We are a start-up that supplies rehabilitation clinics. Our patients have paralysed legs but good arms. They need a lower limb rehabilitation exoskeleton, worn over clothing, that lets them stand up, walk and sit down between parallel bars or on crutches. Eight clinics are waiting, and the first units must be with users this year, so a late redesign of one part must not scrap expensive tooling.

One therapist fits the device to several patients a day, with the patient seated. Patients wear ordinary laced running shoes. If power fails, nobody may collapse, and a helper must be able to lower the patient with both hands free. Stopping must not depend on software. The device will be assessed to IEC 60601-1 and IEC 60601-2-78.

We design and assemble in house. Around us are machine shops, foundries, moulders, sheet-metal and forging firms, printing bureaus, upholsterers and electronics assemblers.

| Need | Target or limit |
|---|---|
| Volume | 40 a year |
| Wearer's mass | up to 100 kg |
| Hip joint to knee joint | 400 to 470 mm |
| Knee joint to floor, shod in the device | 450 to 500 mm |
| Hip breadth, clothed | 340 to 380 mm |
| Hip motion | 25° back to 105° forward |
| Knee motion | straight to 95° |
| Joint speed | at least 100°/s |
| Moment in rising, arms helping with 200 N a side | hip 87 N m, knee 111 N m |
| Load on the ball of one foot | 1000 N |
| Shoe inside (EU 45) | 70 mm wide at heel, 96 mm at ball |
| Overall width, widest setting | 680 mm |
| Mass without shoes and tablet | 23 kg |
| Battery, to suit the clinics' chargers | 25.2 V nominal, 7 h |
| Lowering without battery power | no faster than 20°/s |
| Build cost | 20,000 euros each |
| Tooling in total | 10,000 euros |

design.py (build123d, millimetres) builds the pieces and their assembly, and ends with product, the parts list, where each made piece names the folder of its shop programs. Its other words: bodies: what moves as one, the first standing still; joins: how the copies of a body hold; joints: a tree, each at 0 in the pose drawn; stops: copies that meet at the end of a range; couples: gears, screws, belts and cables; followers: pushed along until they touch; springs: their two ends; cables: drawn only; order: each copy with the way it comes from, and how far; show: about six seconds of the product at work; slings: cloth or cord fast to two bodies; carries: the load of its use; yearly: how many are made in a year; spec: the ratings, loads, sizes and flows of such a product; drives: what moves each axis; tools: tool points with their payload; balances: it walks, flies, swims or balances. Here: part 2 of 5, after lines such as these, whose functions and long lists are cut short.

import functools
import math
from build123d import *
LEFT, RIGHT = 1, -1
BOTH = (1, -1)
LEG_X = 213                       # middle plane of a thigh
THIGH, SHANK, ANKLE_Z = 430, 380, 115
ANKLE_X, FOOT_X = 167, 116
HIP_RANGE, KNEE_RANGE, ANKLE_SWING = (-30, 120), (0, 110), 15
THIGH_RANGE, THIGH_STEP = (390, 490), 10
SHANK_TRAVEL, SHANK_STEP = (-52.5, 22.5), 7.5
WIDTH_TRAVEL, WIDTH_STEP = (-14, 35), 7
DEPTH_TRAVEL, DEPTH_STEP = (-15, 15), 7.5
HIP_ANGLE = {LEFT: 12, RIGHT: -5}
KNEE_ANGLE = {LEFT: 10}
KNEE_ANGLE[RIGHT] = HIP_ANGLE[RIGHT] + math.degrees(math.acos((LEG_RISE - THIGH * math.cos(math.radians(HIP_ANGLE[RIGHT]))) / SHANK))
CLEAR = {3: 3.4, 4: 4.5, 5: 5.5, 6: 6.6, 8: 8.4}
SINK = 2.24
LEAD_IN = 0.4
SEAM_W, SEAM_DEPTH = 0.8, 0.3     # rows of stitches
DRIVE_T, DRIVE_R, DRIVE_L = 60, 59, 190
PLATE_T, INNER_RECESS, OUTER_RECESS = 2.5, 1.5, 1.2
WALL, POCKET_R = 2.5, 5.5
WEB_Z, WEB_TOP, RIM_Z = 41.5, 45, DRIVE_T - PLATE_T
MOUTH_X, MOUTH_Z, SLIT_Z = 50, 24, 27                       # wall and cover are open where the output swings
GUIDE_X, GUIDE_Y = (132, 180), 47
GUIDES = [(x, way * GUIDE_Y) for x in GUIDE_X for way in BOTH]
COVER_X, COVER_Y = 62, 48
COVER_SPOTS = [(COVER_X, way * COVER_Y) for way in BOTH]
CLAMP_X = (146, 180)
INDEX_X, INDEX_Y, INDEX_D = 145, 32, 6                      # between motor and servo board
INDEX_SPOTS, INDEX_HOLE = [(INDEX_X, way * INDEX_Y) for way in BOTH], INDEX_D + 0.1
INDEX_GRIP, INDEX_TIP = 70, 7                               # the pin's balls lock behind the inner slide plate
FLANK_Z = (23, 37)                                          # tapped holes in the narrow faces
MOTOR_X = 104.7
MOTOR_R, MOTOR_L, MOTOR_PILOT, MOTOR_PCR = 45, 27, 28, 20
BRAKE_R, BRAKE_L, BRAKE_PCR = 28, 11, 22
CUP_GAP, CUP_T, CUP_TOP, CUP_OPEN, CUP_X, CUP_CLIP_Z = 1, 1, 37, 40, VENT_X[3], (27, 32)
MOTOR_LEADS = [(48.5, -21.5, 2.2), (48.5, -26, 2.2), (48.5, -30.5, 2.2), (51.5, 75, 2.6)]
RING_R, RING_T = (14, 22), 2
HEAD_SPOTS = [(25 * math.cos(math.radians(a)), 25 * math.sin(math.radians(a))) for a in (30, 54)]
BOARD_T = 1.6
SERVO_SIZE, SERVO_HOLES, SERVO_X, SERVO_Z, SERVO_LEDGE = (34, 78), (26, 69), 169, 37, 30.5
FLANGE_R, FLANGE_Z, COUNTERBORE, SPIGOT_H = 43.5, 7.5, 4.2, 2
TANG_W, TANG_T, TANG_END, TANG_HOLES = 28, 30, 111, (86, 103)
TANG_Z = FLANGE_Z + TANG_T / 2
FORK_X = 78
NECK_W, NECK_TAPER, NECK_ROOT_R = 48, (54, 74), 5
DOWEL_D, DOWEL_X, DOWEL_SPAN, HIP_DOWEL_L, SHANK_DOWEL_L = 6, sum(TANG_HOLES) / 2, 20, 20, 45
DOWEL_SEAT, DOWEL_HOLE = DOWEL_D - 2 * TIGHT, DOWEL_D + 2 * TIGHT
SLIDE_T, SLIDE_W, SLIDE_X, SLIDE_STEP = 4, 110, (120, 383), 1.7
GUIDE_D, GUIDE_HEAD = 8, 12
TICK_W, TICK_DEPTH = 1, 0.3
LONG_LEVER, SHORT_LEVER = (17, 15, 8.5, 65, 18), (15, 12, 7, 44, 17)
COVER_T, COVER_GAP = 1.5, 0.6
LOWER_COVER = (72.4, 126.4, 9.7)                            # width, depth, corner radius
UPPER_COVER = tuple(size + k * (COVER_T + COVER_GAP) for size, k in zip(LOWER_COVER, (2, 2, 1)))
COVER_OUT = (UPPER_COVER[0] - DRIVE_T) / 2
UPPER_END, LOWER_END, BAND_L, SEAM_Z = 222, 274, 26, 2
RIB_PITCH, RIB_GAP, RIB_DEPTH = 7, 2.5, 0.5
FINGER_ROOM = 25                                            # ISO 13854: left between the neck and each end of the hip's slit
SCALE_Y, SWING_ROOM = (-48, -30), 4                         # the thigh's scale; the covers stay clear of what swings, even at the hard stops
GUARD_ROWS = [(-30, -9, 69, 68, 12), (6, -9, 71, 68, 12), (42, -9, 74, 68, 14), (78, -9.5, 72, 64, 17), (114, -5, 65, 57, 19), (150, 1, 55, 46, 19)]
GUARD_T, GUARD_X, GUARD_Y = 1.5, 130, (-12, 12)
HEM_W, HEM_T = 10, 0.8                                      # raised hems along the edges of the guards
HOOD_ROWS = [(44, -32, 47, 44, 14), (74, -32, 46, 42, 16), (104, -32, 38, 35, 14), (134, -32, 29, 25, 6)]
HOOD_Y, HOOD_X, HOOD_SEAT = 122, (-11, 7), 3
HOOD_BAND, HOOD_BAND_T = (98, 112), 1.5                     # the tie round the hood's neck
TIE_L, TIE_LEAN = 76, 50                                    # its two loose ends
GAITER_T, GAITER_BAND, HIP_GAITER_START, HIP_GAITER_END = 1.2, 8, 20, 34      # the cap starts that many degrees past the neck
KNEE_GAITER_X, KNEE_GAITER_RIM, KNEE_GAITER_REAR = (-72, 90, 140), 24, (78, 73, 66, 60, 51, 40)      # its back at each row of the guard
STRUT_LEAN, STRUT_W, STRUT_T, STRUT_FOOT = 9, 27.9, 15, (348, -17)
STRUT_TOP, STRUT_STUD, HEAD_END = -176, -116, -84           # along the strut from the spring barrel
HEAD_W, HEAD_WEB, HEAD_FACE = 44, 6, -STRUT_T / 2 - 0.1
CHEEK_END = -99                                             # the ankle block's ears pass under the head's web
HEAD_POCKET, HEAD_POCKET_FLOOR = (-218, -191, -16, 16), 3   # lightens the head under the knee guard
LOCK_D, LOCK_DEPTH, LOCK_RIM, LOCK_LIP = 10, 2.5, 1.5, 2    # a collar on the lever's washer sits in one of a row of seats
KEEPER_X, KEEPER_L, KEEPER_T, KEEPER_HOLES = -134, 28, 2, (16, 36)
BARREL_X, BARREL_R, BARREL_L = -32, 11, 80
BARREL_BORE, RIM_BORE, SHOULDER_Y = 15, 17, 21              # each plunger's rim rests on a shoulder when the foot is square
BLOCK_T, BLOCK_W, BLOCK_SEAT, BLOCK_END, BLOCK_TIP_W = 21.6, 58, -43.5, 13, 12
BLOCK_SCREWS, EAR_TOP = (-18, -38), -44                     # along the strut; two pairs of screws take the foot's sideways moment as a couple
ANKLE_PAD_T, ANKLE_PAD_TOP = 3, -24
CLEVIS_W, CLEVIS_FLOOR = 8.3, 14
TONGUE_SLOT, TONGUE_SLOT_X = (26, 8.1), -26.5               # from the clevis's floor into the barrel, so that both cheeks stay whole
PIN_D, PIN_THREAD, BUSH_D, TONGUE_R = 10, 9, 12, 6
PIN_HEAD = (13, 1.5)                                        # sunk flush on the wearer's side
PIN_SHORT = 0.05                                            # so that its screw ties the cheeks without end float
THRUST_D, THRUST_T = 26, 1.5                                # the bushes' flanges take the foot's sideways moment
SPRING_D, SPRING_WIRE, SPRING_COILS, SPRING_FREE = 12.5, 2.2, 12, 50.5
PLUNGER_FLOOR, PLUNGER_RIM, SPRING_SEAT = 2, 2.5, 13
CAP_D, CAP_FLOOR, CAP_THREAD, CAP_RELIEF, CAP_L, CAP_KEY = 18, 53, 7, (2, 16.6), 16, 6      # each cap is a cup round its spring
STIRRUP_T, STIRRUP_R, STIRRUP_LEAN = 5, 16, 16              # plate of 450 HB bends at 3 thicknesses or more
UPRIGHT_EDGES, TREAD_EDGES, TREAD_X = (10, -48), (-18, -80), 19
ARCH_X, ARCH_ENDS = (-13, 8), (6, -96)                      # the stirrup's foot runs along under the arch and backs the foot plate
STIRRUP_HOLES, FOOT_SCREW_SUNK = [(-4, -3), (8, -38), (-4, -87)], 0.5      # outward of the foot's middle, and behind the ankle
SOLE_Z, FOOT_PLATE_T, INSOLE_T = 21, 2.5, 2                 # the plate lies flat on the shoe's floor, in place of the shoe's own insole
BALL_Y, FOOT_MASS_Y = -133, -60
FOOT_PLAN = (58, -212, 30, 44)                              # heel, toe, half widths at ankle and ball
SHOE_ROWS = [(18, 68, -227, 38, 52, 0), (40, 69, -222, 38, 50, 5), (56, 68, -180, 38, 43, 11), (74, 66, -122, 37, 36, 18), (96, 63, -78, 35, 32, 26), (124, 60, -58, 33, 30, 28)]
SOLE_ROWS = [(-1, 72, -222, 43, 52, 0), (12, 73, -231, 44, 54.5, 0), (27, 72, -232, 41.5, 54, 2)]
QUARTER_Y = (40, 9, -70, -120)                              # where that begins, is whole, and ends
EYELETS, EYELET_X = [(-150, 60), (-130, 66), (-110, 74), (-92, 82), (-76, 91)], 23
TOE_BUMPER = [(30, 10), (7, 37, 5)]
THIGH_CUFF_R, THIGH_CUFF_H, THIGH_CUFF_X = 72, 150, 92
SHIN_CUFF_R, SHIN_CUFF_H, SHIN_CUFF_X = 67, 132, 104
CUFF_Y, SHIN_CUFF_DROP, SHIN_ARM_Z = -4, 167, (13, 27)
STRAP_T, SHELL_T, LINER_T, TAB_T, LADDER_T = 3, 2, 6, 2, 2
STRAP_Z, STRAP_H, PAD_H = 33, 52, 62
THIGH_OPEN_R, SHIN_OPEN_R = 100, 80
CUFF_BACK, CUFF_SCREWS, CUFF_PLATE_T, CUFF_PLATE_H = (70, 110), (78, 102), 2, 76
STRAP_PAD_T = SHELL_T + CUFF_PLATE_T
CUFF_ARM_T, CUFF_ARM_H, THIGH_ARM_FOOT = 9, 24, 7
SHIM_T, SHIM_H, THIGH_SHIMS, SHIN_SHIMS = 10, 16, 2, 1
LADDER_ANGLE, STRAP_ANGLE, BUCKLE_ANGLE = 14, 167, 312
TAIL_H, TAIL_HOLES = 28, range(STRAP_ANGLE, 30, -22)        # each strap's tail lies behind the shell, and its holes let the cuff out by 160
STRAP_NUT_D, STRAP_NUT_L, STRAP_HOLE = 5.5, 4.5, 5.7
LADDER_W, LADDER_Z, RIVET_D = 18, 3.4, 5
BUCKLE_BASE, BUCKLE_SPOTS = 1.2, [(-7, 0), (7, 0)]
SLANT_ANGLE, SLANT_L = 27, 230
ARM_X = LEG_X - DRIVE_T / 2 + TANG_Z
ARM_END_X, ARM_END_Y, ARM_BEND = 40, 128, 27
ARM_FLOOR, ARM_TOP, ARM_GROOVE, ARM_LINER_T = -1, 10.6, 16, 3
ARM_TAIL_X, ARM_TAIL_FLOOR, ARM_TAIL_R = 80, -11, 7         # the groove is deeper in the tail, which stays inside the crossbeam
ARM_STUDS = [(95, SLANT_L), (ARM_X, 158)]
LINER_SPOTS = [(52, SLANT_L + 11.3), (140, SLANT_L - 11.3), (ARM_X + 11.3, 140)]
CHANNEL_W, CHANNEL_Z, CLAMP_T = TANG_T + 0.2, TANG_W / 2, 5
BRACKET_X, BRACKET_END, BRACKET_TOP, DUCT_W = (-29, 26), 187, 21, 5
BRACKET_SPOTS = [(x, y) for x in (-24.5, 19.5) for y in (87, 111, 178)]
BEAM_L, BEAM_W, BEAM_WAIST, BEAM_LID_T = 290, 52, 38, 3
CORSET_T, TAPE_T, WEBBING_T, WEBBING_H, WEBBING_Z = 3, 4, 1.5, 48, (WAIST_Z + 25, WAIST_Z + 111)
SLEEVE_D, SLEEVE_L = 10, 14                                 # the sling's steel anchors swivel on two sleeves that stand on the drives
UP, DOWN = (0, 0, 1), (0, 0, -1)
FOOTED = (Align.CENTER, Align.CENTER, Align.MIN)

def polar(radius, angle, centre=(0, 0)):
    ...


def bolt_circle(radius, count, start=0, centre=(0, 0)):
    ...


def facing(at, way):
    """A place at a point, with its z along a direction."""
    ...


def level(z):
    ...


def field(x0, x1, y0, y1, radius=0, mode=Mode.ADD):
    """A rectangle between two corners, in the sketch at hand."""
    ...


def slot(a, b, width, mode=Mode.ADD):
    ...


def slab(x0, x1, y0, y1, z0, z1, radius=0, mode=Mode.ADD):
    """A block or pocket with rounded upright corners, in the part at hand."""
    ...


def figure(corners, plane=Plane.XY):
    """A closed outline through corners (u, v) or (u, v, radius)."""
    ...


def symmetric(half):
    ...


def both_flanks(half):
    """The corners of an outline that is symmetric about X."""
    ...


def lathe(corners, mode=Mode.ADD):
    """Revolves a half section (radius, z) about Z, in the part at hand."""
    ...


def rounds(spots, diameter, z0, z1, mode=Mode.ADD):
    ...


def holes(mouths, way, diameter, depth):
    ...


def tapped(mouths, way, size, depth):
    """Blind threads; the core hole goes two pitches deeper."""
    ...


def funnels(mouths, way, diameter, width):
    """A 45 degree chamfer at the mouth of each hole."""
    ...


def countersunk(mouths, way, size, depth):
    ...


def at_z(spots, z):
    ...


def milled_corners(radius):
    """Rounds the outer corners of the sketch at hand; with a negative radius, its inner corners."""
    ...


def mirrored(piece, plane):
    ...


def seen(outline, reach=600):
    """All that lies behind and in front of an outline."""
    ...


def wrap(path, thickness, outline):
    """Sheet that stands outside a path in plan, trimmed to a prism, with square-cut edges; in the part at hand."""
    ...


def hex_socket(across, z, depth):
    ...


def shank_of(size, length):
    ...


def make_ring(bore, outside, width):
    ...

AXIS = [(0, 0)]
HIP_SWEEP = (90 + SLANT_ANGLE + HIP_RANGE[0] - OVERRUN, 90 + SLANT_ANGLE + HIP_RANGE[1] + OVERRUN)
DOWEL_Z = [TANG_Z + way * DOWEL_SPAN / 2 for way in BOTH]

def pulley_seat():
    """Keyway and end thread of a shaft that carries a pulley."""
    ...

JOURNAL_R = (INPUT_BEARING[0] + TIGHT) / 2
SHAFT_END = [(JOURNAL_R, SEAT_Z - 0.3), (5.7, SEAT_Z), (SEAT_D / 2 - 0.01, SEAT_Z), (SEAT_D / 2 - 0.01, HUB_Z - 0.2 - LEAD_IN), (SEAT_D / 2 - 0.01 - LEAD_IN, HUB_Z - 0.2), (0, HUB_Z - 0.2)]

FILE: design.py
def make_motor_stator():
    back = WEB_Z - MOTOR_L
    with BuildPart() as stator:
        lathe([(6.05, back + 4), (24, back + 4), (24, WEB_Z - 4), (MOTOR_R, WEB_Z - 4), (MOTOR_R, WEB_Z), (MOTOR_PILOT / 2 - 0.02, WEB_Z), (MOTOR_PILOT / 2 - 0.02, WEB_Z + 2), (6.05, WEB_Z + 2)])
        with BuildSketch(level(back + 6)):
            with PolarLocations(31.5, 24):
                Rectangle(17, 5)
        extrude(amount=14)
        with BuildSketch(level(WEB_Z - 4)):      # potted outlets of its leads
            for radius, angle, diameter in MOTOR_LEADS:
                slot(polar(MOTOR_R - 2, angle), polar(radius, angle), diameter + 1)
        extrude(amount=3.5)
        holes(at_z(bolt_circle(MOTOR_PCR, 3), WEB_Z), DOWN, 4, 8)
    return stator.part


def make_motor_rotor():
    back = WEB_Z - MOTOR_L
    with BuildPart() as rotor:
        lathe([(0, 6), (3.6, 6), (4, 6.4), (4, back), (MOTOR_R - 1, back), (MOTOR_R, back + 1), (MOTOR_R, WEB_Z - 5), (40.6, WEB_Z - 5), (40.6, back + 3), (JOURNAL_R, back + 3)] + SHAFT_END)
        rounds(bolt_circle(27, 6), 14, back, back + 3, Mode.SUBTRACT)
        slab(3, 5, -4, 4, 6, back, mode=Mode.SUBTRACT)
        pulley_seat()
    return rotor.part


CUP_LUGS = [facing((CUP_X - MOTOR_X, way * (DRIVE_R - WALL), DRIVE_T / 2), (0, way, 0)) for way in BOTH]


def make_rotor_guard():
    """Open only toward the shutter and round the brake; two screws through the housing's flanks hold it."""
    inside, floor = MOTOR_R + CUP_GAP, WEB_Z - MOTOR_L - CUP_GAP
    with BuildPart() as guard:
        rounds(AXIS, 2 * (inside + CUP_T), floor - CUP_T, CUP_TOP)
        with Locations(*CUP_LUGS):
            Cylinder(4, 12, rotation=(180, 0, 0), align=FOOTED)
            Hole(2, 7)
        with BuildSketch(level(CUP_CLIP_Z[0])):
            for radius, angle, diameter in MOTOR_LEADS:
                slot(polar(MOTOR_R, angle), polar(radius - 0.6, angle), diameter + 2.4)
            for radius, angle, diameter in MOTOR_LEADS:
                slot(polar(radius, angle), polar(radius + 5, angle), 0.75 * diameter, Mode.SUBTRACT)
                with Locations(polar(radius, angle)):
                    Circle(diameter / 2, mode=Mode.SUBTRACT)
        extrude(amount=CUP_CLIP_Z[1] - CUP_CLIP_Z[0])
        rounds(AXIS, 2 * inside, floor, CUP_TOP, Mode.SUBTRACT)
        rounds(AXIS, 2 * (BRAKE_R + CUP_GAP), 0, floor, Mode.SUBTRACT)
        extrude(figure([(0, 0)] + [polar(DRIVE_R, 180 + way * CUP_OPEN / 2) for way in BOTH]), CUP_TOP, mode=Mode.SUBTRACT)
    return guard.part


def make_brake():
    top = PLATE_T + BRAKE_L
    with BuildPart() as brake:
        lathe([(8, PLATE_T), (BRAKE_R, PLATE_T), (BRAKE_R, top), (8, top), (8, top - 1.4), (24, top - 1.4), (24, top - 3.6), (8, top - 3.6)])
        holes(at_z(bolt_circle(BRAKE_PCR, 3), PLATE_T), UP, 3, 6.5)
    return brake.part


def make_brake_disc():
    top = PLATE_T + BRAKE_L
    with BuildPart() as disc:
        rounds(AXIS, 46, top - 3.5, top - 1.5)
        rounds(AXIS, 15, 7, top)
        with BuildSketch():
            Circle(4.02)
            field(3.02, 5, -4, 4, mode=Mode.SUBTRACT)
        extrude(amount=top, mode=Mode.SUBTRACT)
    return disc.part


def make_read_head():
    with BuildPart() as head:
        with BuildSketch(level(PLATE_T)):
            Circle(30)
            Circle(RING_R[0] + 1, mode=Mode.SUBTRACT)
            add(figure([(0, 0), polar(60, 20), polar(60, 64)]), mode=Mode.INTERSECT)
        extrude(amount=FLANGE_Z - PLATE_T - 0.3)
        rounds(HEAD_SPOTS, 3, PLATE_T, FLANGE_Z, Mode.SUBTRACT)
    return head.part


def bare_board(size, pattern, columns=2):
    with BuildPart() as board:
        with BuildSketch():
            RectangleRounded(*size, 2)
            with GridLocations(pattern[0] / (columns - 1), pattern[1], columns, 2):
                Circle(1.6, mode=Mode.SUBTRACT)
        extrude(amount=BOARD_T)
    return board.part


def make_servo_board():
    return bare_board(SERVO_SIZE, SERVO_HOLES)


# ---------------------------------------------------------------- thigh slide and covers

INDEX_STEPS = [length - INDEX_X for length in range(THIGH_RANGE[0], THIGH_RANGE[1] + 1, THIGH_STEP)]
SLIDE_TICKS = [((x, way * 13), (x, way * 22)) for x in INDEX_STEPS for way in BOTH]


def make_slide_plate():
    short, long = THIGH_RANGE
    with BuildPart() as plate:
        with BuildSketch():
            field(*SLIDE_X, -SLIDE_W / 2, SLIDE_W / 2, 10)
            slot((short - CLAMP_X[1], 0), (long - CLAMP_X[0], 0), CLEAR[6], Mode.SUBTRACT)
            for x0, x1 in ((128, DRIVE_L + 8), (355, 376)):      # windows, where it lies on the drives
                field(x0, x1, -36, 36, 8, Mode.SUBTRACT)
            for way in BOTH:
                slot((short - GUIDE_X[1], way * GUIDE_Y), (long - GUIDE_X[0], way * GUIDE_Y), GUIDE_D + 0.2, Mode.SUBTRACT)
        extrude(amount=SLIDE_T)
        with BuildSketch(level(SLIDE_T)):
            for way in BOTH:
                slot((short - GUIDE_X[1], way * GUIDE_Y), (long - GUIDE_X[0], way * GUIDE_Y), GUIDE_HEAD + 0.6)
        extrude(amount=-SLIDE_STEP, mode=Mode.SUBTRACT)
        with BuildSketch(level(SLIDE_T)):
            for a, b in SLIDE_TICKS:
                slot(a, b, TICK_W)
        extrude(amount=-TICK_DEPTH, mode=Mode.SUBTRACT)
        holes([(x, way * INDEX_Y, 0) for x in INDEX_STEPS for way in BOTH], UP, INDEX_HOLE, SLIDE_T)
        countersunk(at_z(GUIDES, SLIDE_T), DOWN, 5, SLIDE_T)
    return plate.part


def cover_section(sizes, x, grow=0):
    width, depth, radius = sizes
    with BuildSketch(Plane.YZ.offset(x)) as section:
        with Locations((0, DRIVE_T / 2)):
            RectangleRounded(depth + 2 * grow, width + 2 * grow, radius + grow)
    return section.sketch


def cover_body(sizes, end, grow=0):
    """A flat sleeve that is closed round the joint."""
    width, depth, radius = sizes
    with BuildPart() as body:
        with BuildSketch(level(DRIVE_T / 2)):
            Circle(depth / 2 + grow)
            field(0, end, -depth / 2 - grow, depth / 2 + grow)
        extrude(amount=width / 2 + grow, both=True)
        fillet([e for face in body.faces().filter_by(Plane.XY) for e in face.edges() if e.center().X < end - 1], radius + grow)
    return body.part


def cover_ribs(sizes, first, last):
    """The grooves between the fine crosswise ribs."""
    with BuildPart() as groove:
        extrude(cover_section(sizes, 0, 1), RIB_GAP)
        extrude(cover_section(sizes, 0, -RIB_DEPTH), RIB_GAP, mode=Mode.SUBTRACT)
        split(bisect_by=level(SEAM_Z))
    with Locations(*[(x, 0, 0) for x in range(first, last, RIB_PITCH)]):
        add(groove.part, mode=Mode.SUBTRACT)


@functools.cache
def upper_sleeve():
    with BuildPart() as sleeve:
        add(cover_body(UPPER_COVER, UPPER_END))
        for x in (UPPER_END - BAND_L, UPPER_END - BAND_L / 2):      # the two folds of the band at mid-thigh
            loft([cover_section(UPPER_COVER, x + step, grow) for step, grow in ((0, -0.5), (4, 2.5), (9, 2.5), (BAND_L / 2, -0.5))], ruled=True)
        add(cover_body(UPPER_COVER, UPPER_END + 5, -COVER_T), mode=Mode.SUBTRACT)
        rounds(COVER_SPOTS, 11, 1 - COVER_OUT, 0)
        rounds(COVER_SPOTS, 11, DRIVE_T, DRIVE_T + COVER_OUT - 1)
        rounds(COVER_SPOTS, CLEAR[5], -COVER_OUT, DRIVE_T + COVER_OUT, Mode.SUBTRACT)
    return sleeve.part


@functools.cache
def make_left_upper_cover():
    with BuildPart() as cover:
        add(upper_sleeve())
        split(bisect_by=level(SEAM_Z))
        cover_ribs(UPPER_COVER, 14, UPPER_END - BAND_L - 4)
        with BuildSketch():
            add(figure([(0, 0)] + [polar(120, HIP_SWEEP[0] + (HIP_SWEEP[1] - HIP_SWEEP[0]) * k / 3) for k in range(4)]))
            for angle in HIP_SWEEP:
                Rectangle(100, NECK_W + 2 * FINGER_ROOM, rotation=angle, align=(Align.MIN, Align.CENTER))
        extrude(amount=SLIT_Z, mode=Mode.SUBTRACT)
        slab(THIGH_RANGE[0] - CLAMP_X[1] - 10, UPPER_END + 20, -10, 10, DRIVE_T, DRIVE_T + 20, 9, Mode.SUBTRACT)
    return cover.part


def make_right_upper_cover():
    return mirrored(make_left_upper_cover(), Plane.XZ)


@functools.cache
def make_left_inner_cover():
    with BuildPart() as cover:
        add(upper_sleeve())
        split(bisect_by=level(SEAM_Z), keep=Keep.BOTTOM)
        rounds(COVER_SPOTS[:1], SLEEVE_D + 4, 1 - COVER_OUT, 0)
        rounds(COVER_SPOTS[:1], SLEEVE_D + 0.4, -COVER_OUT, 0, Mode.SUBTRACT)
    return cover.part


def make_right_inner_cover():
    return mirrored(make_left_inner_cover(), Plane.XZ)


@functools.cache
def lower_sleeve():
    with BuildPart() as sleeve:
        add(cover_body(LOWER_COVER, LOWER_END))
        add(cover_body(LOWER_COVER, LOWER_END + 5, -COVER_T), mode=Mode.SUBTRACT)
    return sleeve.part


def make_lower_inner_cover():
    with BuildPart() as cover:
        add(lower_sleeve())
        split(bisect_by=level(SEAM_Z), keep=Keep.BOTTOM)
        for way in BOTH:      # two tabs straddle the drive; the outer cover's screws go through the rear one
            slab(COVER_X - 7, COVER_X + 30, way * DRIVE_R, way * (LOWER_COVER[1] / 2 - COVER_T - 0.15), -2, FLANK_Z[1] + 5.5)
            holes([(COVER_X, way * DRIVE_R, z) for z in FLANK_Z], (0, way, 0), CLEAR[5], 6)
        tip = DRIVE_T + SLIDE_T - INDEX_GRIP - INDEX_TIP - 0.5      # blisters over the index pin's tip
        rounds(INDEX_SPOTS, 12, tip - COVER_T, (DRIVE_T - LOWER_COVER[0]) / 2 + 1)
        fillet(cover.edges().group_by(Axis.Z)[0], 2)
        rounds(INDEX_SPOTS, 8.5, tip, 0, Mode.SUBTRACT)
    return cover.part


@functools.cache
def make_right_lower_cover():
    rear = LOWER_COVER[1] / 2
    with BuildPart() as cover:
        add(lower_sleeve())
        split(bisect_by=level(SEAM_Z))
        cover_ribs(LOWER_COVER, 6, LOWER_END - 6)
        # a smooth strip with a tick for each pin hole, read at the upper cover's edge; each fifth is long
        face, ticks = (DRIVE_T + LOWER_COVER[0]) / 2, [x + INDEX_X - UPPER_END for x in INDEX_STEPS]
        slab(ticks[0] - 4, ticks[-1] + 4, *SCALE_Y, face - 1, face)
        for k, x in enumerate(ticks):
            slab(x - TICK_W, x, SCALE_Y[0] + 1, SCALE_Y[1] - (8 if k % 5 else 1), face - RIB_DEPTH, face, mode=Mode.SUBTRACT)
        slab(COVER_X - 7, COVER_X + 6, rear - COVER_T - 0.15, rear, FLANK_Z[0] - 7, FLANK_Z[1] + 7)
        slab(COVER_X - 7, GUIDE_X[1], -DRIVE_R - 0.2, 1 - rear, DRIVE_T / 2 + 13, DRIVE_T / 2 + 16)
        holes([(COVER_X, rear, z) for z in FLANK_Z], (0, -1, 0), CLEAR[5], 6)
        # ways for the tang and the cuff arm, open to the seam so that the cover lifts off the whole leg; holes for the levers and the index pin
        slab(-rear - 1, 0, -NECK_W / 2 - SWING_ROOM, 38, 0, FLANGE_Z + TANG_T + 1.5, mode=Mode.SUBTRACT)
        slab(-rear - 1, MOUTH_X, 0, rear + 1, 0, SLIT_Z, mode=Mode.SUBTRACT)
        slab(MOUTH_X - 3 * SWING_ROOM, COVER_X - 7, 0, rear + 1, 0, FLANGE_Z + TANG_T + SWING_ROOM, mode=Mode.SUBTRACT)      # for the shank head's corner
        slab(GUIDE_X[0] - CUFF_ARM_H / 2 - 2, GUIDE_X[0] + CUFF_ARM_H / 2 + 2, DRIVE_R, rear + 1, 0, FLANK_Z[1] + 9, mode=Mode.SUBTRACT)
        holes(at_z([(x, 0) for x in CLAMP_X], DRIVE_T), UP, SHORT_LEVER[0] + 2, 10)
        holes([(INDEX_X, -INDEX_Y, DRIVE_T)], UP, 14, 10)
    return cover.part


def make_left_lower_cover():
    return mirrored(make_right_lower_cover(), Plane.XZ)


def guard_body(inset):
    with BuildPart() as body:
        for x, inner, outer, front, radius in GUARD_ROWS:
            with BuildSketch(Plane.YZ.offset(x)):
                field(inset - front, 90 - inset, inner + inset, outer - inset, radius - inset)
        loft()
    return body.part


def guard_outline(inset):
    """Open to the rear, where the knee folds; its top rises to a chevron in front."""
    top, bottom = GUARD_ROWS[0][0] + 1 + inset, GUARD_ROWS[-1][0] - 1 - inset
    with BuildPart() as outline:
        add(seen(figure([(top, -80), (top, -62), (2 + inset, -40, 20), (inset - 4, 44 - inset, 30 - inset), (66, 52 - inset, 50 - inset), (bottom, 26 - inset, 12), (bottom, -80)])))
        add(seen(figure([(top - 2, 10), (top - 2, 50), (4 + inset, 82), (bottom + 2, 82), (bottom + 2, -22), (4 + inset, -22)], Plane.XZ)), mode=Mode.INTERSECT)
    return outline.part


@functools.cache
def make_left_knee_guard():
    seat, spots = FLANGE_Z + TANG_T, [(GUARD_X, y) for y in GUARD_Y]
    with BuildPart() as guard:
        add(guard_body(-HEM_T))
        add(guard_outline(HEM_W), mode=Mode.SUBTRACT)
        add(guard_body(0))
        with BuildPart(mode=Mode.SUBTRACT):
            add(guard_body(GUARD_T))
            rounds(spots, 13, seat, 90, Mode.SUBTRACT)
        add(guard_outline(0), mode=Mode.INTERSECT)
        holes(at_z(spots, seat), UP, CLEAR[4], 50)
        holes(at_z(spots, seat + 3), UP, 9, 50)
    return guard.part


def make_right_knee_guard():
    return mirrored(make_left_knee_guard(), Plane.XZ)


def knee_gaiter_body(side, grow):
    """Its elastic top grips the lower cover; from there down it lies on the guard's hems."""
    width, depth, radius = LOWER_COVER
    top, bent = KNEE_GAITER_X[0] + GAITER_BAND, math.radians(KNEE_ANGLE[side])
    rows = [(top, (DRIVE_T - width) / 2 + 0.6, (DRIVE_T + width) / 2 - 0.6, (depth / 2 - top * math.sin(bent)) / math.cos(bent) - 1)]
    rows += [(x, inner - HEM_T, outer + HEM_T, rear) for (x, inner, outer, _, _), rear in zip(GUARD_ROWS, KNEE_GAITER_REAR)]
    with BuildPart() as body:
        for x, inner, outer, rear in rows:
            with BuildSketch(Plane.YZ.offset(x)):
                field(-grow, rear + grow, inner - grow, outer + grow, radius + grow)
        loft()
        extrude(cover_section(LOWER_COVER, COVER_X - 8, grow).rotate(Axis.Z, 180 - KNEE_ANGLE[side]), 5 * GAITER_BAND)
    return body.part


def knee_gaiter(side, ends):
    with BuildPart() as gaiter:
        add(knee_gaiter_body(side, GAITER_T))
        add(knee_gaiter_body(side, 0), mode=Mode.SUBTRACT)
        slab(*ends, KNEE_GAITER_RIM, 100, -50, 100, mode=Mode.INTERSECT)
    return gaiter.part


def make_left_knee_gaiter():
    return knee_gaiter(LEFT, KNEE_GAITER_X[:2])


def make_right_knee_gaiter():
    return mirrored(knee_gaiter(RIGHT, KNEE_GAITER_X[:2]), Plane.XZ)


def make_left_gaiter_skirt():
    return knee_gaiter(LEFT, KNEE_GAITER_X[1:])


def make_right_gaiter_skirt():
    return mirrored(knee_gaiter(RIGHT, KNEE_GAITER_X[1:]), Plane.XZ)


def hip_gaiter_rim(side):
    """The plane of its rim, in the hip's drive module."""
    radius = UPPER_COVER[1] / 2
    start, end = (Vector(x, side * y, DRIVE_T / 2) for x, y in (polar(radius, 90 + SLANT_ANGLE + HIP_ANGLE[side] + HIP_GAITER_START), (HIP_GAITER_END, -radius)))
    return Plane((start + end) / 2, UP, (end - start).cross(Vector(0, 0, side))).location


def hip_gaiter_body(side, grow):
    return hip_gaiter_rim(side).inverse() * cover_body(UPPER_COVER, 2 * HIP_GAITER_END, grow)


def hip_gaiter(side):
    with BuildPart() as gaiter:
        add(hip_gaiter_body(side, GAITER_T))
        add(hip_gaiter_body(side, 0), mode=Mode.SUBTRACT)
        split(bisect_by=Plane.XY)
    return gaiter.part


def make_left_hip_gaiter():
    return hip_gaiter(LEFT)


def make_right_hip_gaiter():
    return hip_gaiter(RIGHT)


def hood_body(inset):
    with BuildPart() as body:
        for y, inner, outer, top, radius in HOOD_ROWS:
            with BuildSketch(Plane.XZ.offset(-y)):
                field(inner + inset, outer - inset, inset - 50, top - inset, radius - inset)
        loft()
    return body.part


@functools.cache
def make_left_hip_hood():
    spots, clear = [(x, HOOD_Y) for x in HOOD_X], UPPER_COVER[1] / 2 + GAITER_T
    with BuildPart() as hood:
        add(hood_body(-HOOD_BAND_T))
        slab(-60, 60, *HOOD_BAND, -60, 60, mode=Mode.INTERSECT)
        add(hood_body(0))
        with BuildPart(mode=Mode.SUBTRACT):
            add(hood_body(GUARD_T))
            rounds(spots, 13, BRACKET_TOP, 60, Mode.SUBTRACT)
        add(seen(figure([(46, 60), (46, -16), (84, -16, 12), (HOOD_ROWS[-1][0] - 1, 12, 8), (HOOD_ROWS[-1][0] - 1, 60)], Plane.YZ)), mode=Mode.INTERSECT)
        with BuildSketch(Plane.YZ):      # the room that the thigh's cover sweeps
            for angle in HIP_RANGE:
                slot((0, 0), polar(200, -90 - SLANT_ANGLE - angle), 2 * clear)
        extrude(amount=80, both=True, mode=Mode.SUBTRACT)
        holes(at_z(spots, BRACKET_TOP), UP, CLEAR[4], 30)
        holes(at_z(spots, BRACKET_TOP + HOOD_SEAT), UP, 9, 30)
    return hood.part


def make_right_hip_hood():
    return mirrored(make_left_hip_hood(), Plane.YZ)


def make_hood_tie():
    with BuildPart() as tie:
        with BuildSketch():
            RectangleRounded(TIE_L, HOOD_BAND[1] - HOOD_BAND[0], 4)
        extrude(amount=WEBBING_T)
    return tie.part


def tie_seat(side):
    """On the outer shoulder of the hood's band."""
    x, z = polar(1, TIE_LEAN)
    at, out = max(hood_body(-HOOD_BAND_T).find_intersection_points(Axis((5, sum(HOOD_BAND) / 2, 0), (x, 0, z))), key=lambda hit: hit[0].Z)
    return Plane((side * at.X, at.Y, at.Z), (out.Z, 0, -side * out.X), (side * out.X, out.Y, out.Z)).location


# ---------------------------------------------------------------- shank, ankle and foot

INNER_FACE_X = LEG_X - DRIVE_T / 2
STRUT_PLACE = Pos(STRUT_FOOT[0], 0, STRUT_FOOT[1]) * Rot(0, STRUT_LEAN, 0)      # both in the frame of the knee's output
ANKLE_PLACE = Pos(SHANK, 0, ANKLE_X - INNER_FACE_X)
LOCK_SEATS = [(STRUT_STUD + SHANK_STEP * k, 0) for k in range(round(SHANK_TRAVEL[0] / SHANK_STEP), round(SHANK_TRAVEL[1] / SHANK_STEP) + 1)]
KEEPER_SPOTS = [(KEEPER_X + i * KEEPER_HOLES[0] / 2, j * KEEPER_HOLES[1] / 2) for i in BOTH for j in BOTH]


def on_strut(x, z, place=Location()):
    """A point of the shank's upright frame, as (x, z) along and across the leaning strut."""
    spot = (STRUT_PLACE.inverse() * place * Pos(x, 0, z)).position
    return (spot.X, spot.Z)


def on_ankle(x, z):
    """A point along and across the strut, as (x, z) from the ankle pin."""
    spot = (ANKLE_PLACE.inverse() * STRUT_PLACE * Pos(x, 0, z)).position
    return (spot.X, spot.Z)


def make_shank_head():
    inner, outer, top = HEAD_FACE, STRUT_T / 2 + HEAD_WEB, FLANGE_Z + TANG_T
    kink = on_strut(FORK_X, FLANGE_Z)
    kink = (kink[0] + (inner - kink[1]) / math.tan(math.radians(STRUT_LEAN)), inner)
    with BuildPart() as head:
        extrude(figure([(*on_strut(FORK_X, FLANGE_Z), 5), (*on_strut(FORK_X, top), 5), (*on_strut(168, top), 20), (-152, outer, 40),
                        (HEAD_END, outer, 3), (HEAD_END, inner), (*kink, 40)], Plane.XZ), HEAD_W / 2, both=True)
        slab(CHEEK_END, 0, -HEAD_W, HEAD_W, -40, STRUT_T / 2, mode=Mode.SUBTRACT)
        # one channel takes the strut, and at its top the tang
        slab(-300, 0, -TANG_W / 2 - 0.03, TANG_W / 2 + 0.03, -40, STRUT_T / 2, mode=Mode.SUBTRACT)
        slab(-300, on_strut(TANG_END + 5, TANG_Z)[0], -TANG_W / 2 - 0.03, TANG_W / 2 + 0.03, -40, 40, POCKET_R, Mode.SUBTRACT)
        with BuildSketch():
            slot(*[(STRUT_STUD + travel, 0) for travel in SHANK_TRAVEL], 6.2)
        extrude(amount=40, mode=Mode.SUBTRACT)
        with BuildSketch(level(outer)):
            slot(*[(STRUT_STUD + travel, 0) for travel in SHANK_TRAVEL], LONG_LEVER[0] + 3)
        extrude(amount=20, mode=Mode.SUBTRACT)
        rounds(LOCK_SEATS, LOCK_D, outer - LOCK_DEPTH, outer, Mode.SUBTRACT)
        slab(*HEAD_POCKET, STRUT_T / 2 + HEAD_POCKET_FLOOR, 40, POCKET_R, Mode.SUBTRACT)
        for spots, diameter in (([on_strut(x, TANG_Z) for x in TANG_HOLES], CLEAR[8]), ([on_strut(DOWEL_X, z) for z in DOWEL_Z], DOWEL_HOLE), ([on_strut(SHIN_CUFF_DROP, SHIN_ARM_Z[0])], 5)):
            holes([(x, -HEAD_W / 2, z) for x, z in spots], (0, 1, 0), diameter, HEAD_W)
        x, z = on_strut(SHIN_CUFF_DROP, SHIN_ARM_Z[1])
        for way in BOTH:
            tapped([(x, way * HEAD_W / 2, z)], (0, -way, 0), 5, 9)
        x, z = on_strut(GUARD_X, top)
        tapped([(x, y, z) for y in GUARD_Y], Vector(DOWN).rotate(Axis.Y, -STRUT_LEAN), 4, 9)
        tapped(at_z(KEEPER_SPOTS, inner), UP, 3, 7.5)
    return head.part


def make_strut():
    seat = [on_strut(BLOCK_SEAT, z, ANKLE_PLACE) for z in (-20, 20)]
    with BuildPart() as strut:
        with BuildSketch(Plane.XZ) as side:
            field(STRUT_TOP, 0, -STRUT_T / 2, STRUT_T / 2)
            add(figure(seat + [(20, 20), (20, -20)]), mode=Mode.SUBTRACT)
            chamfer(side.vertices().group_by(Axis.X)[0], 1)
        extrude(amount=STRUT_W / 2, both=True)
        holes([(STRUT_STUD, 0, STRUT_T / 2)], DOWN, 6, STRUT_T)
        holes([(STRUT_STUD + step, 0, STRUT_T / 2) for step in (-48, -24, 24, 48)], DOWN, 12, STRUT_T)
        for way in BOTH:
            tapped([(x, way * STRUT_W / 2, 0) for x in BLOCK_SCREWS], (0, -way, 0), 6, 9.5)
    return strut.part


def make_lock_collar():
    spigot, cup, foot, top = LOCK_D / 2 - 0.1, LONG_LEVER[0] / 2 + 0.05, 0.2 - LOCK_DEPTH, LOCK_RIM + LOCK_LIP
    with BuildPart() as collar:
        lathe([(3.1, foot), (spigot - LEAD_IN, foot), (spigot, foot + LEAD_IN), (spigot, 0), (cup + 0.95, 0), (cup + 0.95, top), (cup, top), (cup, LOCK_RIM), (3.1, LOCK_RIM)])
    return collar.part


def make_keeper():
    with BuildPart() as keeper:
        with BuildSketch():
            RectangleRounded(KEEPER_L, HEAD_W, 3)
            with GridLocations(*KEEPER_HOLES, 2, 2):
                Circle(CLEAR[3] / 2, mode=Mode.SUBTRACT)
        extrude(amount=KEEPER_T)
    return keeper.part


def block_plan(top, corner=()):
    return figure(both_flanks([(top, BLOCK_W / 2, *corner), (5 - CLEVIS_FLOOR, BLOCK_W / 2, 3), (BLOCK_END, BLOCK_TIP_W / 2, 12)]))

def make_ankle_block():
    half, ear = BLOCK_T / 2, STRUT_T / 2 - 0.3
    with BuildPart() as block:
        with BuildSketch(Plane.XZ):
            field(BARREL_X, BLOCK_END, -half, half)
            add(figure([on_ankle(0, ear), (*on_ankle(EAR_TOP, ear), 4), (*on_ankle(EAR_TOP, -ear), 4), on_ankle(BLOCK_SCREWS[1], -ear), on_ankle(0, 1 - half)]))
            add(figure([on_ankle(0, 0), on_ankle(0, half), on_ankle(HEAD_END - SHANK_TRAVEL[0] + 2, ear)]))
            with Locations((BARREL_X, 0)):
                Circle(BARREL_R)
            milled_corners(-POCKET_R)
        extrude(amount=HEAD_W / 2, both=True)
        slab(BARREL_X, BLOCK_END, -BLOCK_W / 2, BLOCK_W / 2, -half, half)
        add(seen(block_plan(-100)), mode=Mode.INTERSECT)
        with Locations((BARREL_X, 0, 0)):
            Cylinder(BARREL_R, BARREL_L, rotation=(90, 0, 0))
        holes([(BARREL_X, -BARREL_L / 2, 0)], (0, 1, 0), BARREL_BORE, BARREL_L)
        for way in BOTH:
            for diameter, depth in ((RIM_BORE, BARREL_L / 2 - SHOULDER_Y), (CAP_D, CAP_THREAD + 1)):
                holes([(BARREL_X, way * BARREL_L / 2, 0)], (0, -way, 0), diameter, depth)
        slab(-100, BLOCK_SEAT, -TANG_W / 2, TANG_W / 2, -20, 20, mode=Mode.SUBTRACT)
        slab(-CLEVIS_FLOOR, BLOCK_END + 1, -HEAD_W, HEAD_W, -CLEVIS_W / 2, CLEVIS_W / 2, mode=Mode.SUBTRACT)
        with BuildSketch(Plane.YZ):
            SlotOverall(*TONGUE_SLOT)
        extrude(amount=TONGUE_SLOT_X, mode=Mode.SUBTRACT)
        holes([(0, 0, half)], DOWN, PIN_D, BLOCK_T)
        holes([(0, 0, -half)], UP, PIN_HEAD[0] + 0.5, PIN_HEAD[1])
        holes([(x, -HEAD_W / 2, z) for x, z in (on_ankle(along, 0) for along in BLOCK_SCREWS)], (0, 1, 0), 6.1, HEAD_W)
    return block.part


def make_ankle_pad():
    with BuildPart() as pad:
        extrude(block_plan(ANKLE_PAD_TOP, [4]), ANKLE_PAD_T)
    return pad.part


def make_ankle_pin():
    half, radius, head, end = BLOCK_T / 2, PIN_D / 2 - 0.05, PIN_HEAD[0] / 2, PIN_SHORT - BLOCK_T / 2
    with BuildPart() as pin:
        lathe([(0, end), (radius - LEAD_IN, end), (radius, end + LEAD_IN), (radius, half - PIN_HEAD[1]), (head, half - PIN_HEAD[1]), (head, half - LEAD_IN), (head - LEAD_IN, half), (0, half)])
        tapped([(0, 0, end)], UP, 5, PIN_THREAD)
    return pin.part


def make_ankle_bush():
    with BuildPart() as bush:
        lathe([(PIN_D / 2, -2.4), (BUSH_D / 2 - 0.2, -2.4), (BUSH_D / 2 + 0.02, -2), (BUSH_D / 2 + 0.02, 0), (THRUST_D / 2, 0), (THRUST_D / 2, THRUST_T), (PIN_D / 2, THRUST_T)])
    return bush.part


def make_plunger():
    """A cup round the spring. Its rim never comes nearer than the shoulder, so 9 of its length or more stay in the closed bore."""
    radius, rim, neck = BARREL_BORE / 2 - 0.05, RIM_BORE / 2 - 0.15, SHOULDER_Y - TONGUE_R
    with BuildPart() as plunger:
        lathe([(0, 0), (radius - LEAD_IN, 0), (radius, LEAD_IN), (radius, neck), (rim, neck), (rim, neck + PLUNGER_RIM - LEAD_IN), (rim - LEAD_IN, neck + PLUNGER_RIM),
               (SPRING_SEAT / 2, neck + PLUNGER_RIM), (SPRING_SEAT / 2, PLUNGER_FLOOR), (0, PLUNGER_FLOOR)])
    return plunger.part


def make_spring_cap():
    floor, relief, root = CAP_FLOOR - BARREL_L / 2, CAP_RELIEF[0], CAP_RELIEF[1] / 2
    with BuildPart() as cap:
        lathe([(0, floor), (SPRING_SEAT / 2, floor), (SPRING_SEAT / 2, -CAP_THREAD), (root, -CAP_THREAD), (CAP_D / 2, CAP_D / 2 - root - CAP_THREAD), (CAP_D / 2, -relief), (root, -relief), (root, 0),
               (BARREL_R - 0.5, 0), (BARREL_R - 0.5, CAP_L - 1), (BARREL_R - 1.5, CAP_L), (0, CAP_L)])
        hex_socket(CAP_KEY, CAP_L, CAP_L - floor)
    return cap.part


def ankle_angle(side):
    """How far the toe is up from square."""
    return KNEE_ANGLE[side] - HIP_ANGLE[side]


def plunger_face(side, way):
    """The distance of the rear (1) or front (-1) plunger from the barrel's middle; the idle one waits on its shoulder."""
    return TONGUE_R + max(0, -way * BARREL_X * math.sin(math.radians(ankle_angle(side))))


def spring_length(side, way):
    return CAP_FLOOR - PLUNGER_FLOOR - plunger_face(side, way)


def make_ankle_spring(side, way):
    return make_ring(SPRING_D - 2 * SPRING_WIRE, SPRING_D, spring_length(side, way))


STIRRUP_DROP = ANKLE_Z - SOLE_Z - FOOT_PLATE_T - STIRRUP_T
STIRRUP_TREAD = Plane((STIRRUP_DROP, 0, FOOT_X - ANKLE_X), UP, (-1, 0, 0))


def arch_plan(plane, grow=0, bend=TREAD_X):
    """The left stirrup's foot from its bend inward: X outward of the foot's middle, Y to the rear."""
    rear, front, heel, toe = (y + way * grow for y, way in zip(TREAD_EDGES + ARCH_ENDS, 2 * BOTH))
    inner, outer = ARCH_X[0] - grow, ARCH_X[1] + grow
    return figure([(bend, rear), (outer, rear, 9), (outer - 3, heel, 7), (inner, heel, 7), (inner, toe, 6), (outer - 6, toe, 6), (outer, front, 12), (bend, front)], plane)


@functools.cache
def make_foot_bracket():
    """The left one: X runs down from the ankle pin, Z outward. Its two shoulders meet the clevis's floor at the ends of the swing."""
    half, swing, lean, wide = STIRRUP_T / 2, math.radians(ANKLE_SWING), math.radians(STIRRUP_LEAN), BLOCK_W / 2 + 3
    shoulder = lambda y: (y * math.sin(swing) - CLEVIS_FLOOR) / math.cos(swing)
    (rear, front), (low_rear, low_front) = UPRIGHT_EDGES, TREAD_EDGES
    length, down = (ANKLE_X - FOOT_X - TREAD_X - half - STIRRUP_R) / math.sin(lean), Vector(math.cos(lean), 0, -math.sin(lean))
    lower_bend = Vector(STIRRUP_DROP - STIRRUP_R, 0, FOOT_X - ANKLE_X + TREAD_X)
    upper_bend = lower_bend - down * length
    top = [(4, HEAD_W / 2, 8), (shoulder(HEAD_W / 2), HEAD_W / 2, 1), *both_flanks([(shoulder(5), 5, 2), (BARREL_X, 4.5)]), (shoulder(wide), -wide, 3)]
    with BuildPart() as bracket:
        with BuildSketch():
            add(figure(top + [(upper_bend.X, front), (upper_bend.X, rear), (upper_bend.X - 6, rear, 10)]))
            with Locations((BARREL_X, 0)):
                Circle(TONGUE_R)
            Circle(BUSH_D / 2, mode=Mode.SUBTRACT)
        extrude(amount=half, both=True)
        revolve(bracket.faces().sort_by(Axis.X)[-1], Axis(upper_bend, (0, 1, 0)), STIRRUP_LEAN)
        extrude(figure([(0, rear), (3, rear, 7), (length - 8, low_rear, 20), (length, low_rear), (length, low_front), (length - 3, low_front, 6), (10, front, 24), (0, front)],
                       Plane(upper_bend, down, down.cross(Vector(0, 1, 0))).offset(STIRRUP_R)), STIRRUP_T)
        revolve(bracket.faces().sort_by(Axis.X)[-1], Axis(lower_bend, (0, 1, 0)), 90 - STIRRUP_LEAN)
        extrude(arch_plan(STIRRUP_TREAD), STIRRUP_T, (1, 0, 0))
        mouths = [STIRRUP_TREAD.from_local_coords(spot) for spot in STIRRUP_HOLES]
        holes(mouths, (1, 0, 0), CLEAR[5], STIRRUP_T)
        funnels(mouths, (1, 0, 0), CLEAR[5], (SINK * 5 - CLEAR[5]) / 2 + FOOT_SCREW_SUNK)
    return bracket.part


def make_right_foot_bracket():
    return mirrored(make_foot_bracket(), Plane.XZ)


def foot_plan(z, heel, toe, ankle, ball, bulge=0):
    """A left foot's outline: X outward, Y to the rear, the ankle at the origin."""
    ahead = lambda share: -15 + share * (toe + 15)
    skew = (toe + 50) / 25
    drawn_out = lambda y: bulge * max(0, min(1, *[(y - end) / (whole - end) for end, whole in (QUARTER_Y[:2], QUARTER_Y[:1:-1])]))
    edge = [(0.7 * ankle, heel - 14, 0), (ankle, 15, 0), (ankle, -15, 0), ((ankle + ball) / 2, ahead(0.32), 0), (ball, ahead(0.6), 0), (0.64 * ball, ahead(0.9), 0.6 * skew)]
    with BuildSketch(level(z)) as plan:
        with BuildLine():
            Spline([(0, heel)] + [(shift - x, y) for x, y, shift in edge] + [(skew, toe)] + [(shift + x + drawn_out(y), y) for x, y, shift in edge[::-1]], periodic=True)
        make_face()
    return plan.sketch


@functools.cache
def make_left_foot_plate():
    with BuildPart() as plate:
        extrude(foot_plan(-FOOT_PLATE_T / 2, *FOOT_PLAN), FOOT_PLATE_T, UP)
        rounds(STIRRUP_HOLES, 5, -FOOT_PLATE_T, FOOT_PLATE_T, Mode.SUBTRACT)
        # lightened only from the ball forward and under the heel, where it carries little moment
        rounds([(x, y) for x in (-19, 15) for y in (BALL_Y, BALL_Y - 29)] + [(0, 38), (-5, -190)], 24, -FOOT_PLATE_T, FOOT_PLATE_T, Mode.SUBTRACT)
    return plate.part


def make_right_foot_plate():
    return mirrored(make_left_foot_plate(), Plane.YZ)


def make_insole_filler():
    """Levels the foot plate round the stirrup's foot."""
    with BuildPart() as filler:
        extrude(foot_plan(-STIRRUP_T / 2, *FOOT_PLAN), STIRRUP_T, UP)
        extrude(arch_plan(Plane.XY, 0.5, ANKLE_X - FOOT_X), STIRRUP_T, both=True, mode=Mode.SUBTRACT)
    return filler.part


def make_insole():
    with BuildPart() as insole:
        extrude(foot_plan(-INSOLE_T / 2, *FOOT_PLAN), INSOLE_T, UP)
        slab(TREAD_X + 2, ANKLE_X - FOOT_X, TREAD_EDGES[0] + 1, TREAD_EDGES[1] - 1, -INSOLE_T, INSOLE_T, 2, Mode.SUBTRACT)      # for the stirrup's bend
    return insole.part


@functools.cache
def make_left_shoe():
    with BuildPart() as shoe:
        # the outsole's toe bumper stands proud of toe cap, mudguard and heel counter, and these of the upper
        loft([foot_plan(z, heel, toe - 7.5, ankle, ball + 1) for z, heel, toe, ankle, ball, _ in SHOE_ROWS[:3]])
        extrude(figure([(c[0] - 7, *c[1:]) for c in symmetric(TOE_BUMPER)], Plane.XZ.offset(210)), 40, mode=Mode.INTERSECT)
        loft([foot_plan(z, heel + 1, toe - 1.5, ankle + 1, ball + 1, bulge) for z, heel, toe, ankle, ball, bulge in SHOE_ROWS])
        add(seen(figure([(-240, 19), (80, 19), (80, 74), (40, 68, 30), (0, 36, 20), (-140, 36, 60), (-190, 49, 60), (-240, 49)], Plane.YZ)), mode=Mode.INTERSECT)
        loft([foot_plan(*row) for row in SHOE_ROWS])
        loft([foot_plan(*row) for row in SOLE_ROWS])
        for (y0, z0), (y1, z1) in zip(EYELETS, EYELETS[1:]):
            for way in BOTH:
                with BuildLine() as lace:
                    ThreePointArc((way * EYELET_X - 2, y0 + 2, z0), (-2, (y0 + y1) / 2, (z0 + z1) / 2 + 7.5 + 0.7 * way), (-way * EYELET_X - 2, y1 - 2, z1 - 1))
                with BuildSketch(lace.line ^ 0) as cord:
                    Circle(1.8)
                sweep(cord.sketch, lace.line)
        with BuildPart(mode=Mode.SUBTRACT):
            loft([foot_plan(z, heel - 4, toe + 9, ankle - 3, ball - 4, bulge) for z, heel, toe, ankle, ball, bulge in SHOE_ROWS])
            split(bisect_by=level(SOLE_Z))
        # toe spring, heel bevel, collar and tongue
        add(seen(figure([(-240, 20), (-165, 0, 150), (50, 0, 60), (80, 7), (80, 104), (44, 100, 20), (8, 72, 28), (-44, 113, 12), (-240, 113)], Plane.YZ)), mode=Mode.INTERSECT)
    return shoe.part


def make_right_shoe():
    return mirrored(make_left_shoe(), Plane.YZ)


# ---------------------------------------------------------------- cuffs

def cuff_path(radius, start, end):
    return [Edge.make_three_point_arc(*[polar(radius, angle) for angle in (start, (start + end) / 2, end)])]


def cuff_band(radius, thickness, start, end, height, corner):
    """A band round the leg from one angle to another, with rounded ends; in the part at hand."""
    middle, half = (start + end) / 2, math.radians(end - start) / 2
    if end - start > 90:
        with BuildSketch(Plane.XZ.rotated((0, 0, middle))) as outline:
            field(radius * math.cos(half), 3 * radius, -height / 2, height / 2, corner)
    else:
        with BuildSketch(Plane.YZ.rotated((0, 0, middle))) as outline:
            RectangleRounded(2 * radius * math.sin(half), height, corner)
    wrap(cuff_path(radius, start - 2, end + 2), thickness, seen(outline.sketch))


def radial_holes(radius, angles, heights, diameter, depth):
    for angle in angles:
        holes([(*polar(radius, angle), z) for z in heights], (*polar(1, angle), 0), diameter, depth)


def buckle_holes(radius):
    radial_holes(radius - 10, [BUCKLE_ANGLE + math.degrees(math.asin(step / radius)) for step, _ in BUCKLE_SPOTS], [0], 3.6, 20)


def make_cuff_shell(radius, height):
    inside = radius - STRAP_T - SHELL_T
    with BuildPart() as shell:
        cuff_band(inside, SHELL_T, 3, 175, height - 22, 12)
        radial_holes(inside - 1, CUFF_SCREWS, [0], CLEAR[5], SHELL_T + 2)
        for angle, diameter in ((LADDER_ANGLE, RIVET_D + 0.3), (STRAP_ANGLE, STRAP_HOLE)):
            radial_holes(inside - 1, [angle], (STRAP_Z, -STRAP_Z), diameter, SHELL_T + 2)
    return shell.part


def make_cuff_plate(radius):
    inside = radius - STRAP_T - STRAP_PAD_T
    with BuildPart() as plate:
        cuff_band(inside, CUFF_PLATE_T, *CUFF_BACK, CUFF_PLATE_H, 14)
        radial_holes(inside - 1, CUFF_SCREWS, [0], CLEAR[5], CUFF_PLATE_T + 2)
    return plate.part


def make_cuff_liner(radius, height):
    outside = radius - STRAP_T - STRAP_PAD_T
    with BuildPart() as liner:
        with BuildSketch(Plane.XZ.rotated((0, 0, 1))):
            field(outside - LINER_T, outside, -height / 2, height / 2)
        revolve(axis=Axis.Z, revolution_arc=357)
    return liner.part


def make_strap_pad(radius):
    with BuildPart() as pad:
        cuff_band(radius - STRAP_T - STRAP_PAD_T, STRAP_PAD_T, 177, 355, PAD_H, 18)
    return pad.part


def make_cuff_strap(radius):
    with BuildPart() as strap:
        cuff_band(radius - STRAP_T, STRAP_T, 154, 338, STRAP_H, 20)
        cuff_band(radius - STRAP_T, STRAP_T, TAIL_HOLES[-1] - 11, STRAP_ANGLE + 30, TAIL_H, 8)
        radial_holes(radius - STRAP_T - 1, TAIL_HOLES, [0], STRAP_HOLE, STRAP_T + 2)
        buckle_holes(radius)
        with BuildSketch(Plane.XZ.rotated((0, 0, 180))):      # a stitched seam along each edge
            with Locations(*[(radius, way * (STRAP_H / 2 - 5)) for way in BOTH]):
                Rectangle(2 * SEAM_DEPTH, SEAM_W)
        revolve(axis=Axis.Z, revolution_arc=140, mode=Mode.SUBTRACT)
    return strap.part


def make_strap_nut():
    with BuildPart() as nut:
        lathe([(2, 0.8), (5, 0.8), (5, 0), (STRAP_NUT_D / 2, 0), (STRAP_NUT_D / 2, -STRAP_NUT_L), (2, -STRAP_NUT_L)])
    return nut.part


def make_thumb_screw():
    with BuildPart() as screw:
        lathe(shank_of(4, 6) + [(2, 0), (8, 0), (8, 3.5, 1), (0, 3.5)])
    return screw.part


def make_buckle_tab(radius):
    with BuildPart() as tab:
        cuff_band(radius, TAB_T, BUCKLE_ANGLE - 38, BUCKLE_ANGLE + 12, 42, 16)
        buckle_holes(radius)
        with PolarLocations(radius + TAB_T, 2, BUCKLE_ANGLE - 32, 8):      # two rows of stitches hold it to the strap
            Box(2 * SEAM_DEPTH, SEAM_W, 26, mode=Mode.SUBTRACT)
    return tab.part


def make_buckle():
    """A ratchet buckle: X points along the ladder to its anchor, Z outward."""
    with BuildPart() as buckle:
        with BuildSketch():
            edge = [(-34, 16, 10), (-14, 16, 8), (-6, 11, 8), (4, 16, 8), (21, 16, 5)]
            add(figure(edge + [(x, -y, r) for x, y, r in edge[::-1]]))
            field(5, 17, -9, 9, 2, Mode.SUBTRACT)
            field(-28, -16, -8, 8, 5, Mode.SUBTRACT)
            field(-20, 0, -2, 2, 1, Mode.SUBTRACT)
        extrude(amount=12)
        with BuildSketch(Plane.XZ):
            with Locations((0, -80)):
                Circle(91.5)
                Circle(88.5, mode=Mode.SUBTRACT)
        extrude(amount=20, both=True, mode=Mode.INTERSECT)
        slab(-11, 11, -12, 12, 0, BUCKLE_BASE)
        for way in BOTH:
            slab(-11, 11, way * 9.5, way * 12, 0, 9.5)
        with Locations((0, 0, LADDER_Z + LADDER_T + 2.1)):
            Cylinder(2, 28, rotation=(90, 0, 0))
        holes(at_z(BUCKLE_SPOTS, 0), UP, CLEAR[3], BUCKLE_BASE)
        holes(at_z(BUCKLE_SPOTS, 6), UP, 6.2, 8)
    return buckle.part


def make_cuff_ladder(radius):
    high, low = radius + TAB_T + LADDER_Z, radius - STRAP_T
    stations = [(high, BUCKLE_ANGLE - 8), (high, 317), (high, 330), ((high + low) / 2 + 0.5, 347), (low, 364), (low, 373), (low, 382)]
    with BuildPart() as ladder:
        with BuildSketch():
            with BuildLine():
                for lift in (0, LADDER_T):
                    for k in (0, 2, 4):
                        ThreePointArc([polar(r + lift, angle) for r, angle in stations[k:k + 3]])
                for r, angle in (stations[0], stations[-1]):
                    Line(polar(r, angle), polar(r + LADDER_T, angle))
            make_face()
            with PolarLocations(high + LADDER_T, 8, BUCKLE_ANGLE - 5, 24):
                Rectangle(1.2, 1.2, rotation=45, mode=Mode.SUBTRACT)
        extrude(amount=LADDER_W / 2, both=True)
        radial_holes(low - 1, [LADDER_ANGLE], [0], RIVET_D + 0.2, LADDER_T + 2)
    return ladder.part


THIGH_ARM_HOLES = [INNER_FACE_X + z - THIGH_CUFF_X for z in FLANK_Z]
SHIN_ARM_HOLES = [INNER_FACE_X + z - SHIN_CUFF_X for z in SHIN_ARM_Z]
THIGH_ARM_SEAT, SHIN_ARM_SEAT = DRIVE_R - CUFF_Y, HEAD_W / 2 - CUFF_Y
THIGH_ARM_BACK, SHIN_ARM_BACK = THIGH_ARM_SEAT + THIGH_ARM_FOOT + CUFF_ARM_T, SHIN_ARM_SEAT + CUFF_ARM_T


def cuff_arm(radius, opened, seat, foot, spots):
    """A bar from the link's rear face that curves round the opened shell, with a seat for the shell's back."""
    inside, end = radius - STRAP_T, spots[1] + 8
    fan = lambda *corners: figure([(0, 0), *corners, (0, 200), polar(200, CUFF_BACK[1])])
    with BuildPart() as arm:
        with BuildSketch():
            with Locations((0, inside - opened)):
                Circle(opened + CUFF_ARM_T + 0.5)
            add(fan(((seat + foot) / math.tan(math.radians(CUFF_BACK[0])), seat + foot), (200, seat + foot)), mode=Mode.INTERSECT)
            field(0, end, seat + foot, seat + foot + CUFF_ARM_T)
            field(spots[0] - 8, end, seat, seat + CUFF_ARM_T)
            with BuildSketch(mode=Mode.SUBTRACT):
                with Locations((0, inside - opened)):
                    Circle(opened + 0.5)
                add(fan(polar(200, CUFF_BACK[0])), mode=Mode.SUBTRACT)
                Circle(inside)
            milled_corners(-POCKET_R)
            milled_corners(1.5)
        extrude(amount=CUFF_ARM_H / 2, both=True)
        holes([(x, seat, 0) for x in spots], (0, 1, 0), CLEAR[5], foot + CUFF_ARM_T)
        radial_holes(inside - 1, CUFF_SCREWS, [0], 5, 22)
    return arm.part


def make_thigh_cuff_arm():
    return cuff_arm(THIGH_CUFF_R, THIGH_OPEN_R, THIGH_ARM_SEAT, THIGH_ARM_FOOT, THIGH_ARM_HOLES)


def make_shin_cuff_arm():
    return cuff_arm(SHIN_CUFF_R, SHIN_OPEN_R, SHIN_ARM_SEAT, 0, SHIN_ARM_HOLES)


def make_cuff_shim():
    pitch = FLANK_Z[1] - FLANK_Z[0]
    with BuildPart() as shim:
        with BuildSketch():
            RectangleRounded(pitch + 15, SHIM_H, 4)
            with GridLocations(pitch, 0, 2, 1):
                Circle(CLEAR[5] / 2, mode=Mode.SUBTRACT)
        extrude(amount=SHIM_T)
    return shim.part


# ---------------------------------------------------------------- pelvis frame and handles

WIDTH_SEATS = range(WIDTH_TRAVEL[0], WIDTH_TRAVEL[1] + 1, WIDTH_STEP)      # where the lock collars drop in
DEPTH_SEATS = [DEPTH_STEP * k for k in range(-2, 3)]
WIDTH_TICKS = [BEAM_L / 2 - travel for travel in WIDTH_SEATS]      # one for each seat, 14 of clear width apart
DEPTH_TICKS = [BRACKET_END + travel for travel in DEPTH_SEATS]
ARM_TICK_Z = (-10, 6)


def arm_plan(z, width, past=0):
    half = width / 2
    return figure([(ARM_END_X - past, SLANT_L - half), (ARM_X - half, SLANT_L - half, ARM_BEND - half), (ARM_X - half, ARM_END_Y - past),
                   (ARM_X + half, ARM_END_Y - past), (ARM_X + half, SLANT_L + half, ARM_BEND + half), (ARM_END_X - past, SLANT_L + half)], level(z))


@functools.cache
def make_left_pelvic_arm():
    with BuildPart() as arm:
        extrude(arm_plan(-CHANNEL_Z, TANG_T), ARM_TOP + CHANNEL_Z)
        ends = arm.edges().filter_by(Axis.Z)
        chamfer(ends.group_by(Axis.X)[0] + ends.group_by(Axis.Y)[0], 1)
        # the harness lies in a groove, which opens inward at the hip end
        extrude(arm_plan(ARM_FLOOR, ARM_GROOVE, 1), ARM_TOP - ARM_FLOOR, mode=Mode.SUBTRACT)
        slab(ARM_X - TANG_T, ARM_X, ARM_END_Y - 1, ARM_END_Y + 18, ARM_FLOOR, ARM_TOP, mode=Mode.SUBTRACT)
        slab(0, ARM_TAIL_X, SLANT_L - ARM_GROOVE / 2, SLANT_L + ARM_GROOVE / 2, ARM_TAIL_FLOOR, ARM_FLOOR, ARM_TAIL_R, Mode.SUBTRACT)
        rounds(ARM_STUDS, 6, -CHANNEL_Z, ARM_FLOOR, Mode.SUBTRACT)
        tapped(at_z(LINER_SPOTS, ARM_TOP), DOWN, 3, 7)
        for plane, ticks, depth in ((Plane.XZ.offset(-SLANT_L - TANG_T / 2), WIDTH_TICKS, TICK_DEPTH), (Plane.YZ.offset(ARM_X + TANG_T / 2), DEPTH_TICKS, -TICK_DEPTH)):
            with BuildSketch(plane):
                for tick in ticks:
                    slot(*[(tick, z) for z in ARM_TICK_Z], TICK_W)
            extrude(amount=depth, mode=Mode.SUBTRACT)
    return arm.part


def make_right_pelvic_arm():
    return mirrored(make_left_pelvic_arm(), Plane.YZ)


def make_left_arm_liner():
    with BuildPart() as liner:
        extrude(arm_plan(0, TANG_T - 0.2), ARM_LINER_T)
        countersunk(at_z(LINER_SPOTS, ARM_LINER_T), DOWN, 3, ARM_LINER_T)
    return liner.part


def make_right_arm_liner():
    return mirrored(make_left_arm_liner(), Plane.YZ)


@functools.cache
def make_left_hip_bracket():
    with BuildPart() as bracket:
        slab(*BRACKET_X, FORK_X, BRACKET_END, -CHANNEL_Z, BRACKET_TOP, 3)
        slab(-CHANNEL_W / 2, CHANNEL_W / 2, 0, SLANT_L, -CHANNEL_Z, CHANNEL_Z, mode=Mode.SUBTRACT)
        slab(-CHANNEL_W / 2 - DUCT_W, 0, 0, 160, -CHANNEL_Z, CHANNEL_Z, POCKET_R, Mode.SUBTRACT)      # cable duct
        with BuildSketch(Plane.YZ.offset(BRACKET_X[1])):
            field(88, 116, -8, 15, 6)
            field(124, 180, -8, 15, 6)
        extrude(amount=-3, mode=Mode.SUBTRACT)
        rounds([(0, y) for y in TANG_HOLES], CLEAR[8], CHANNEL_Z, BRACKET_TOP, Mode.SUBTRACT)
        rounds([(z - TANG_Z, DOWEL_X) for z in DOWEL_Z], DOWEL_HOLE, CHANNEL_Z, BRACKET_TOP, Mode.SUBTRACT)
        rounds([(x, HOOD_Y) for x in HOOD_X], 4, CHANNEL_Z, BRACKET_TOP, Mode.SUBTRACT)
        tapped(at_z(BRACKET_SPOTS, -CHANNEL_Z), UP, 4, 12.5)
    return bracket.part


def make_right_hip_bracket():
    return mirrored(make_left_hip_bracket(), Plane.YZ)
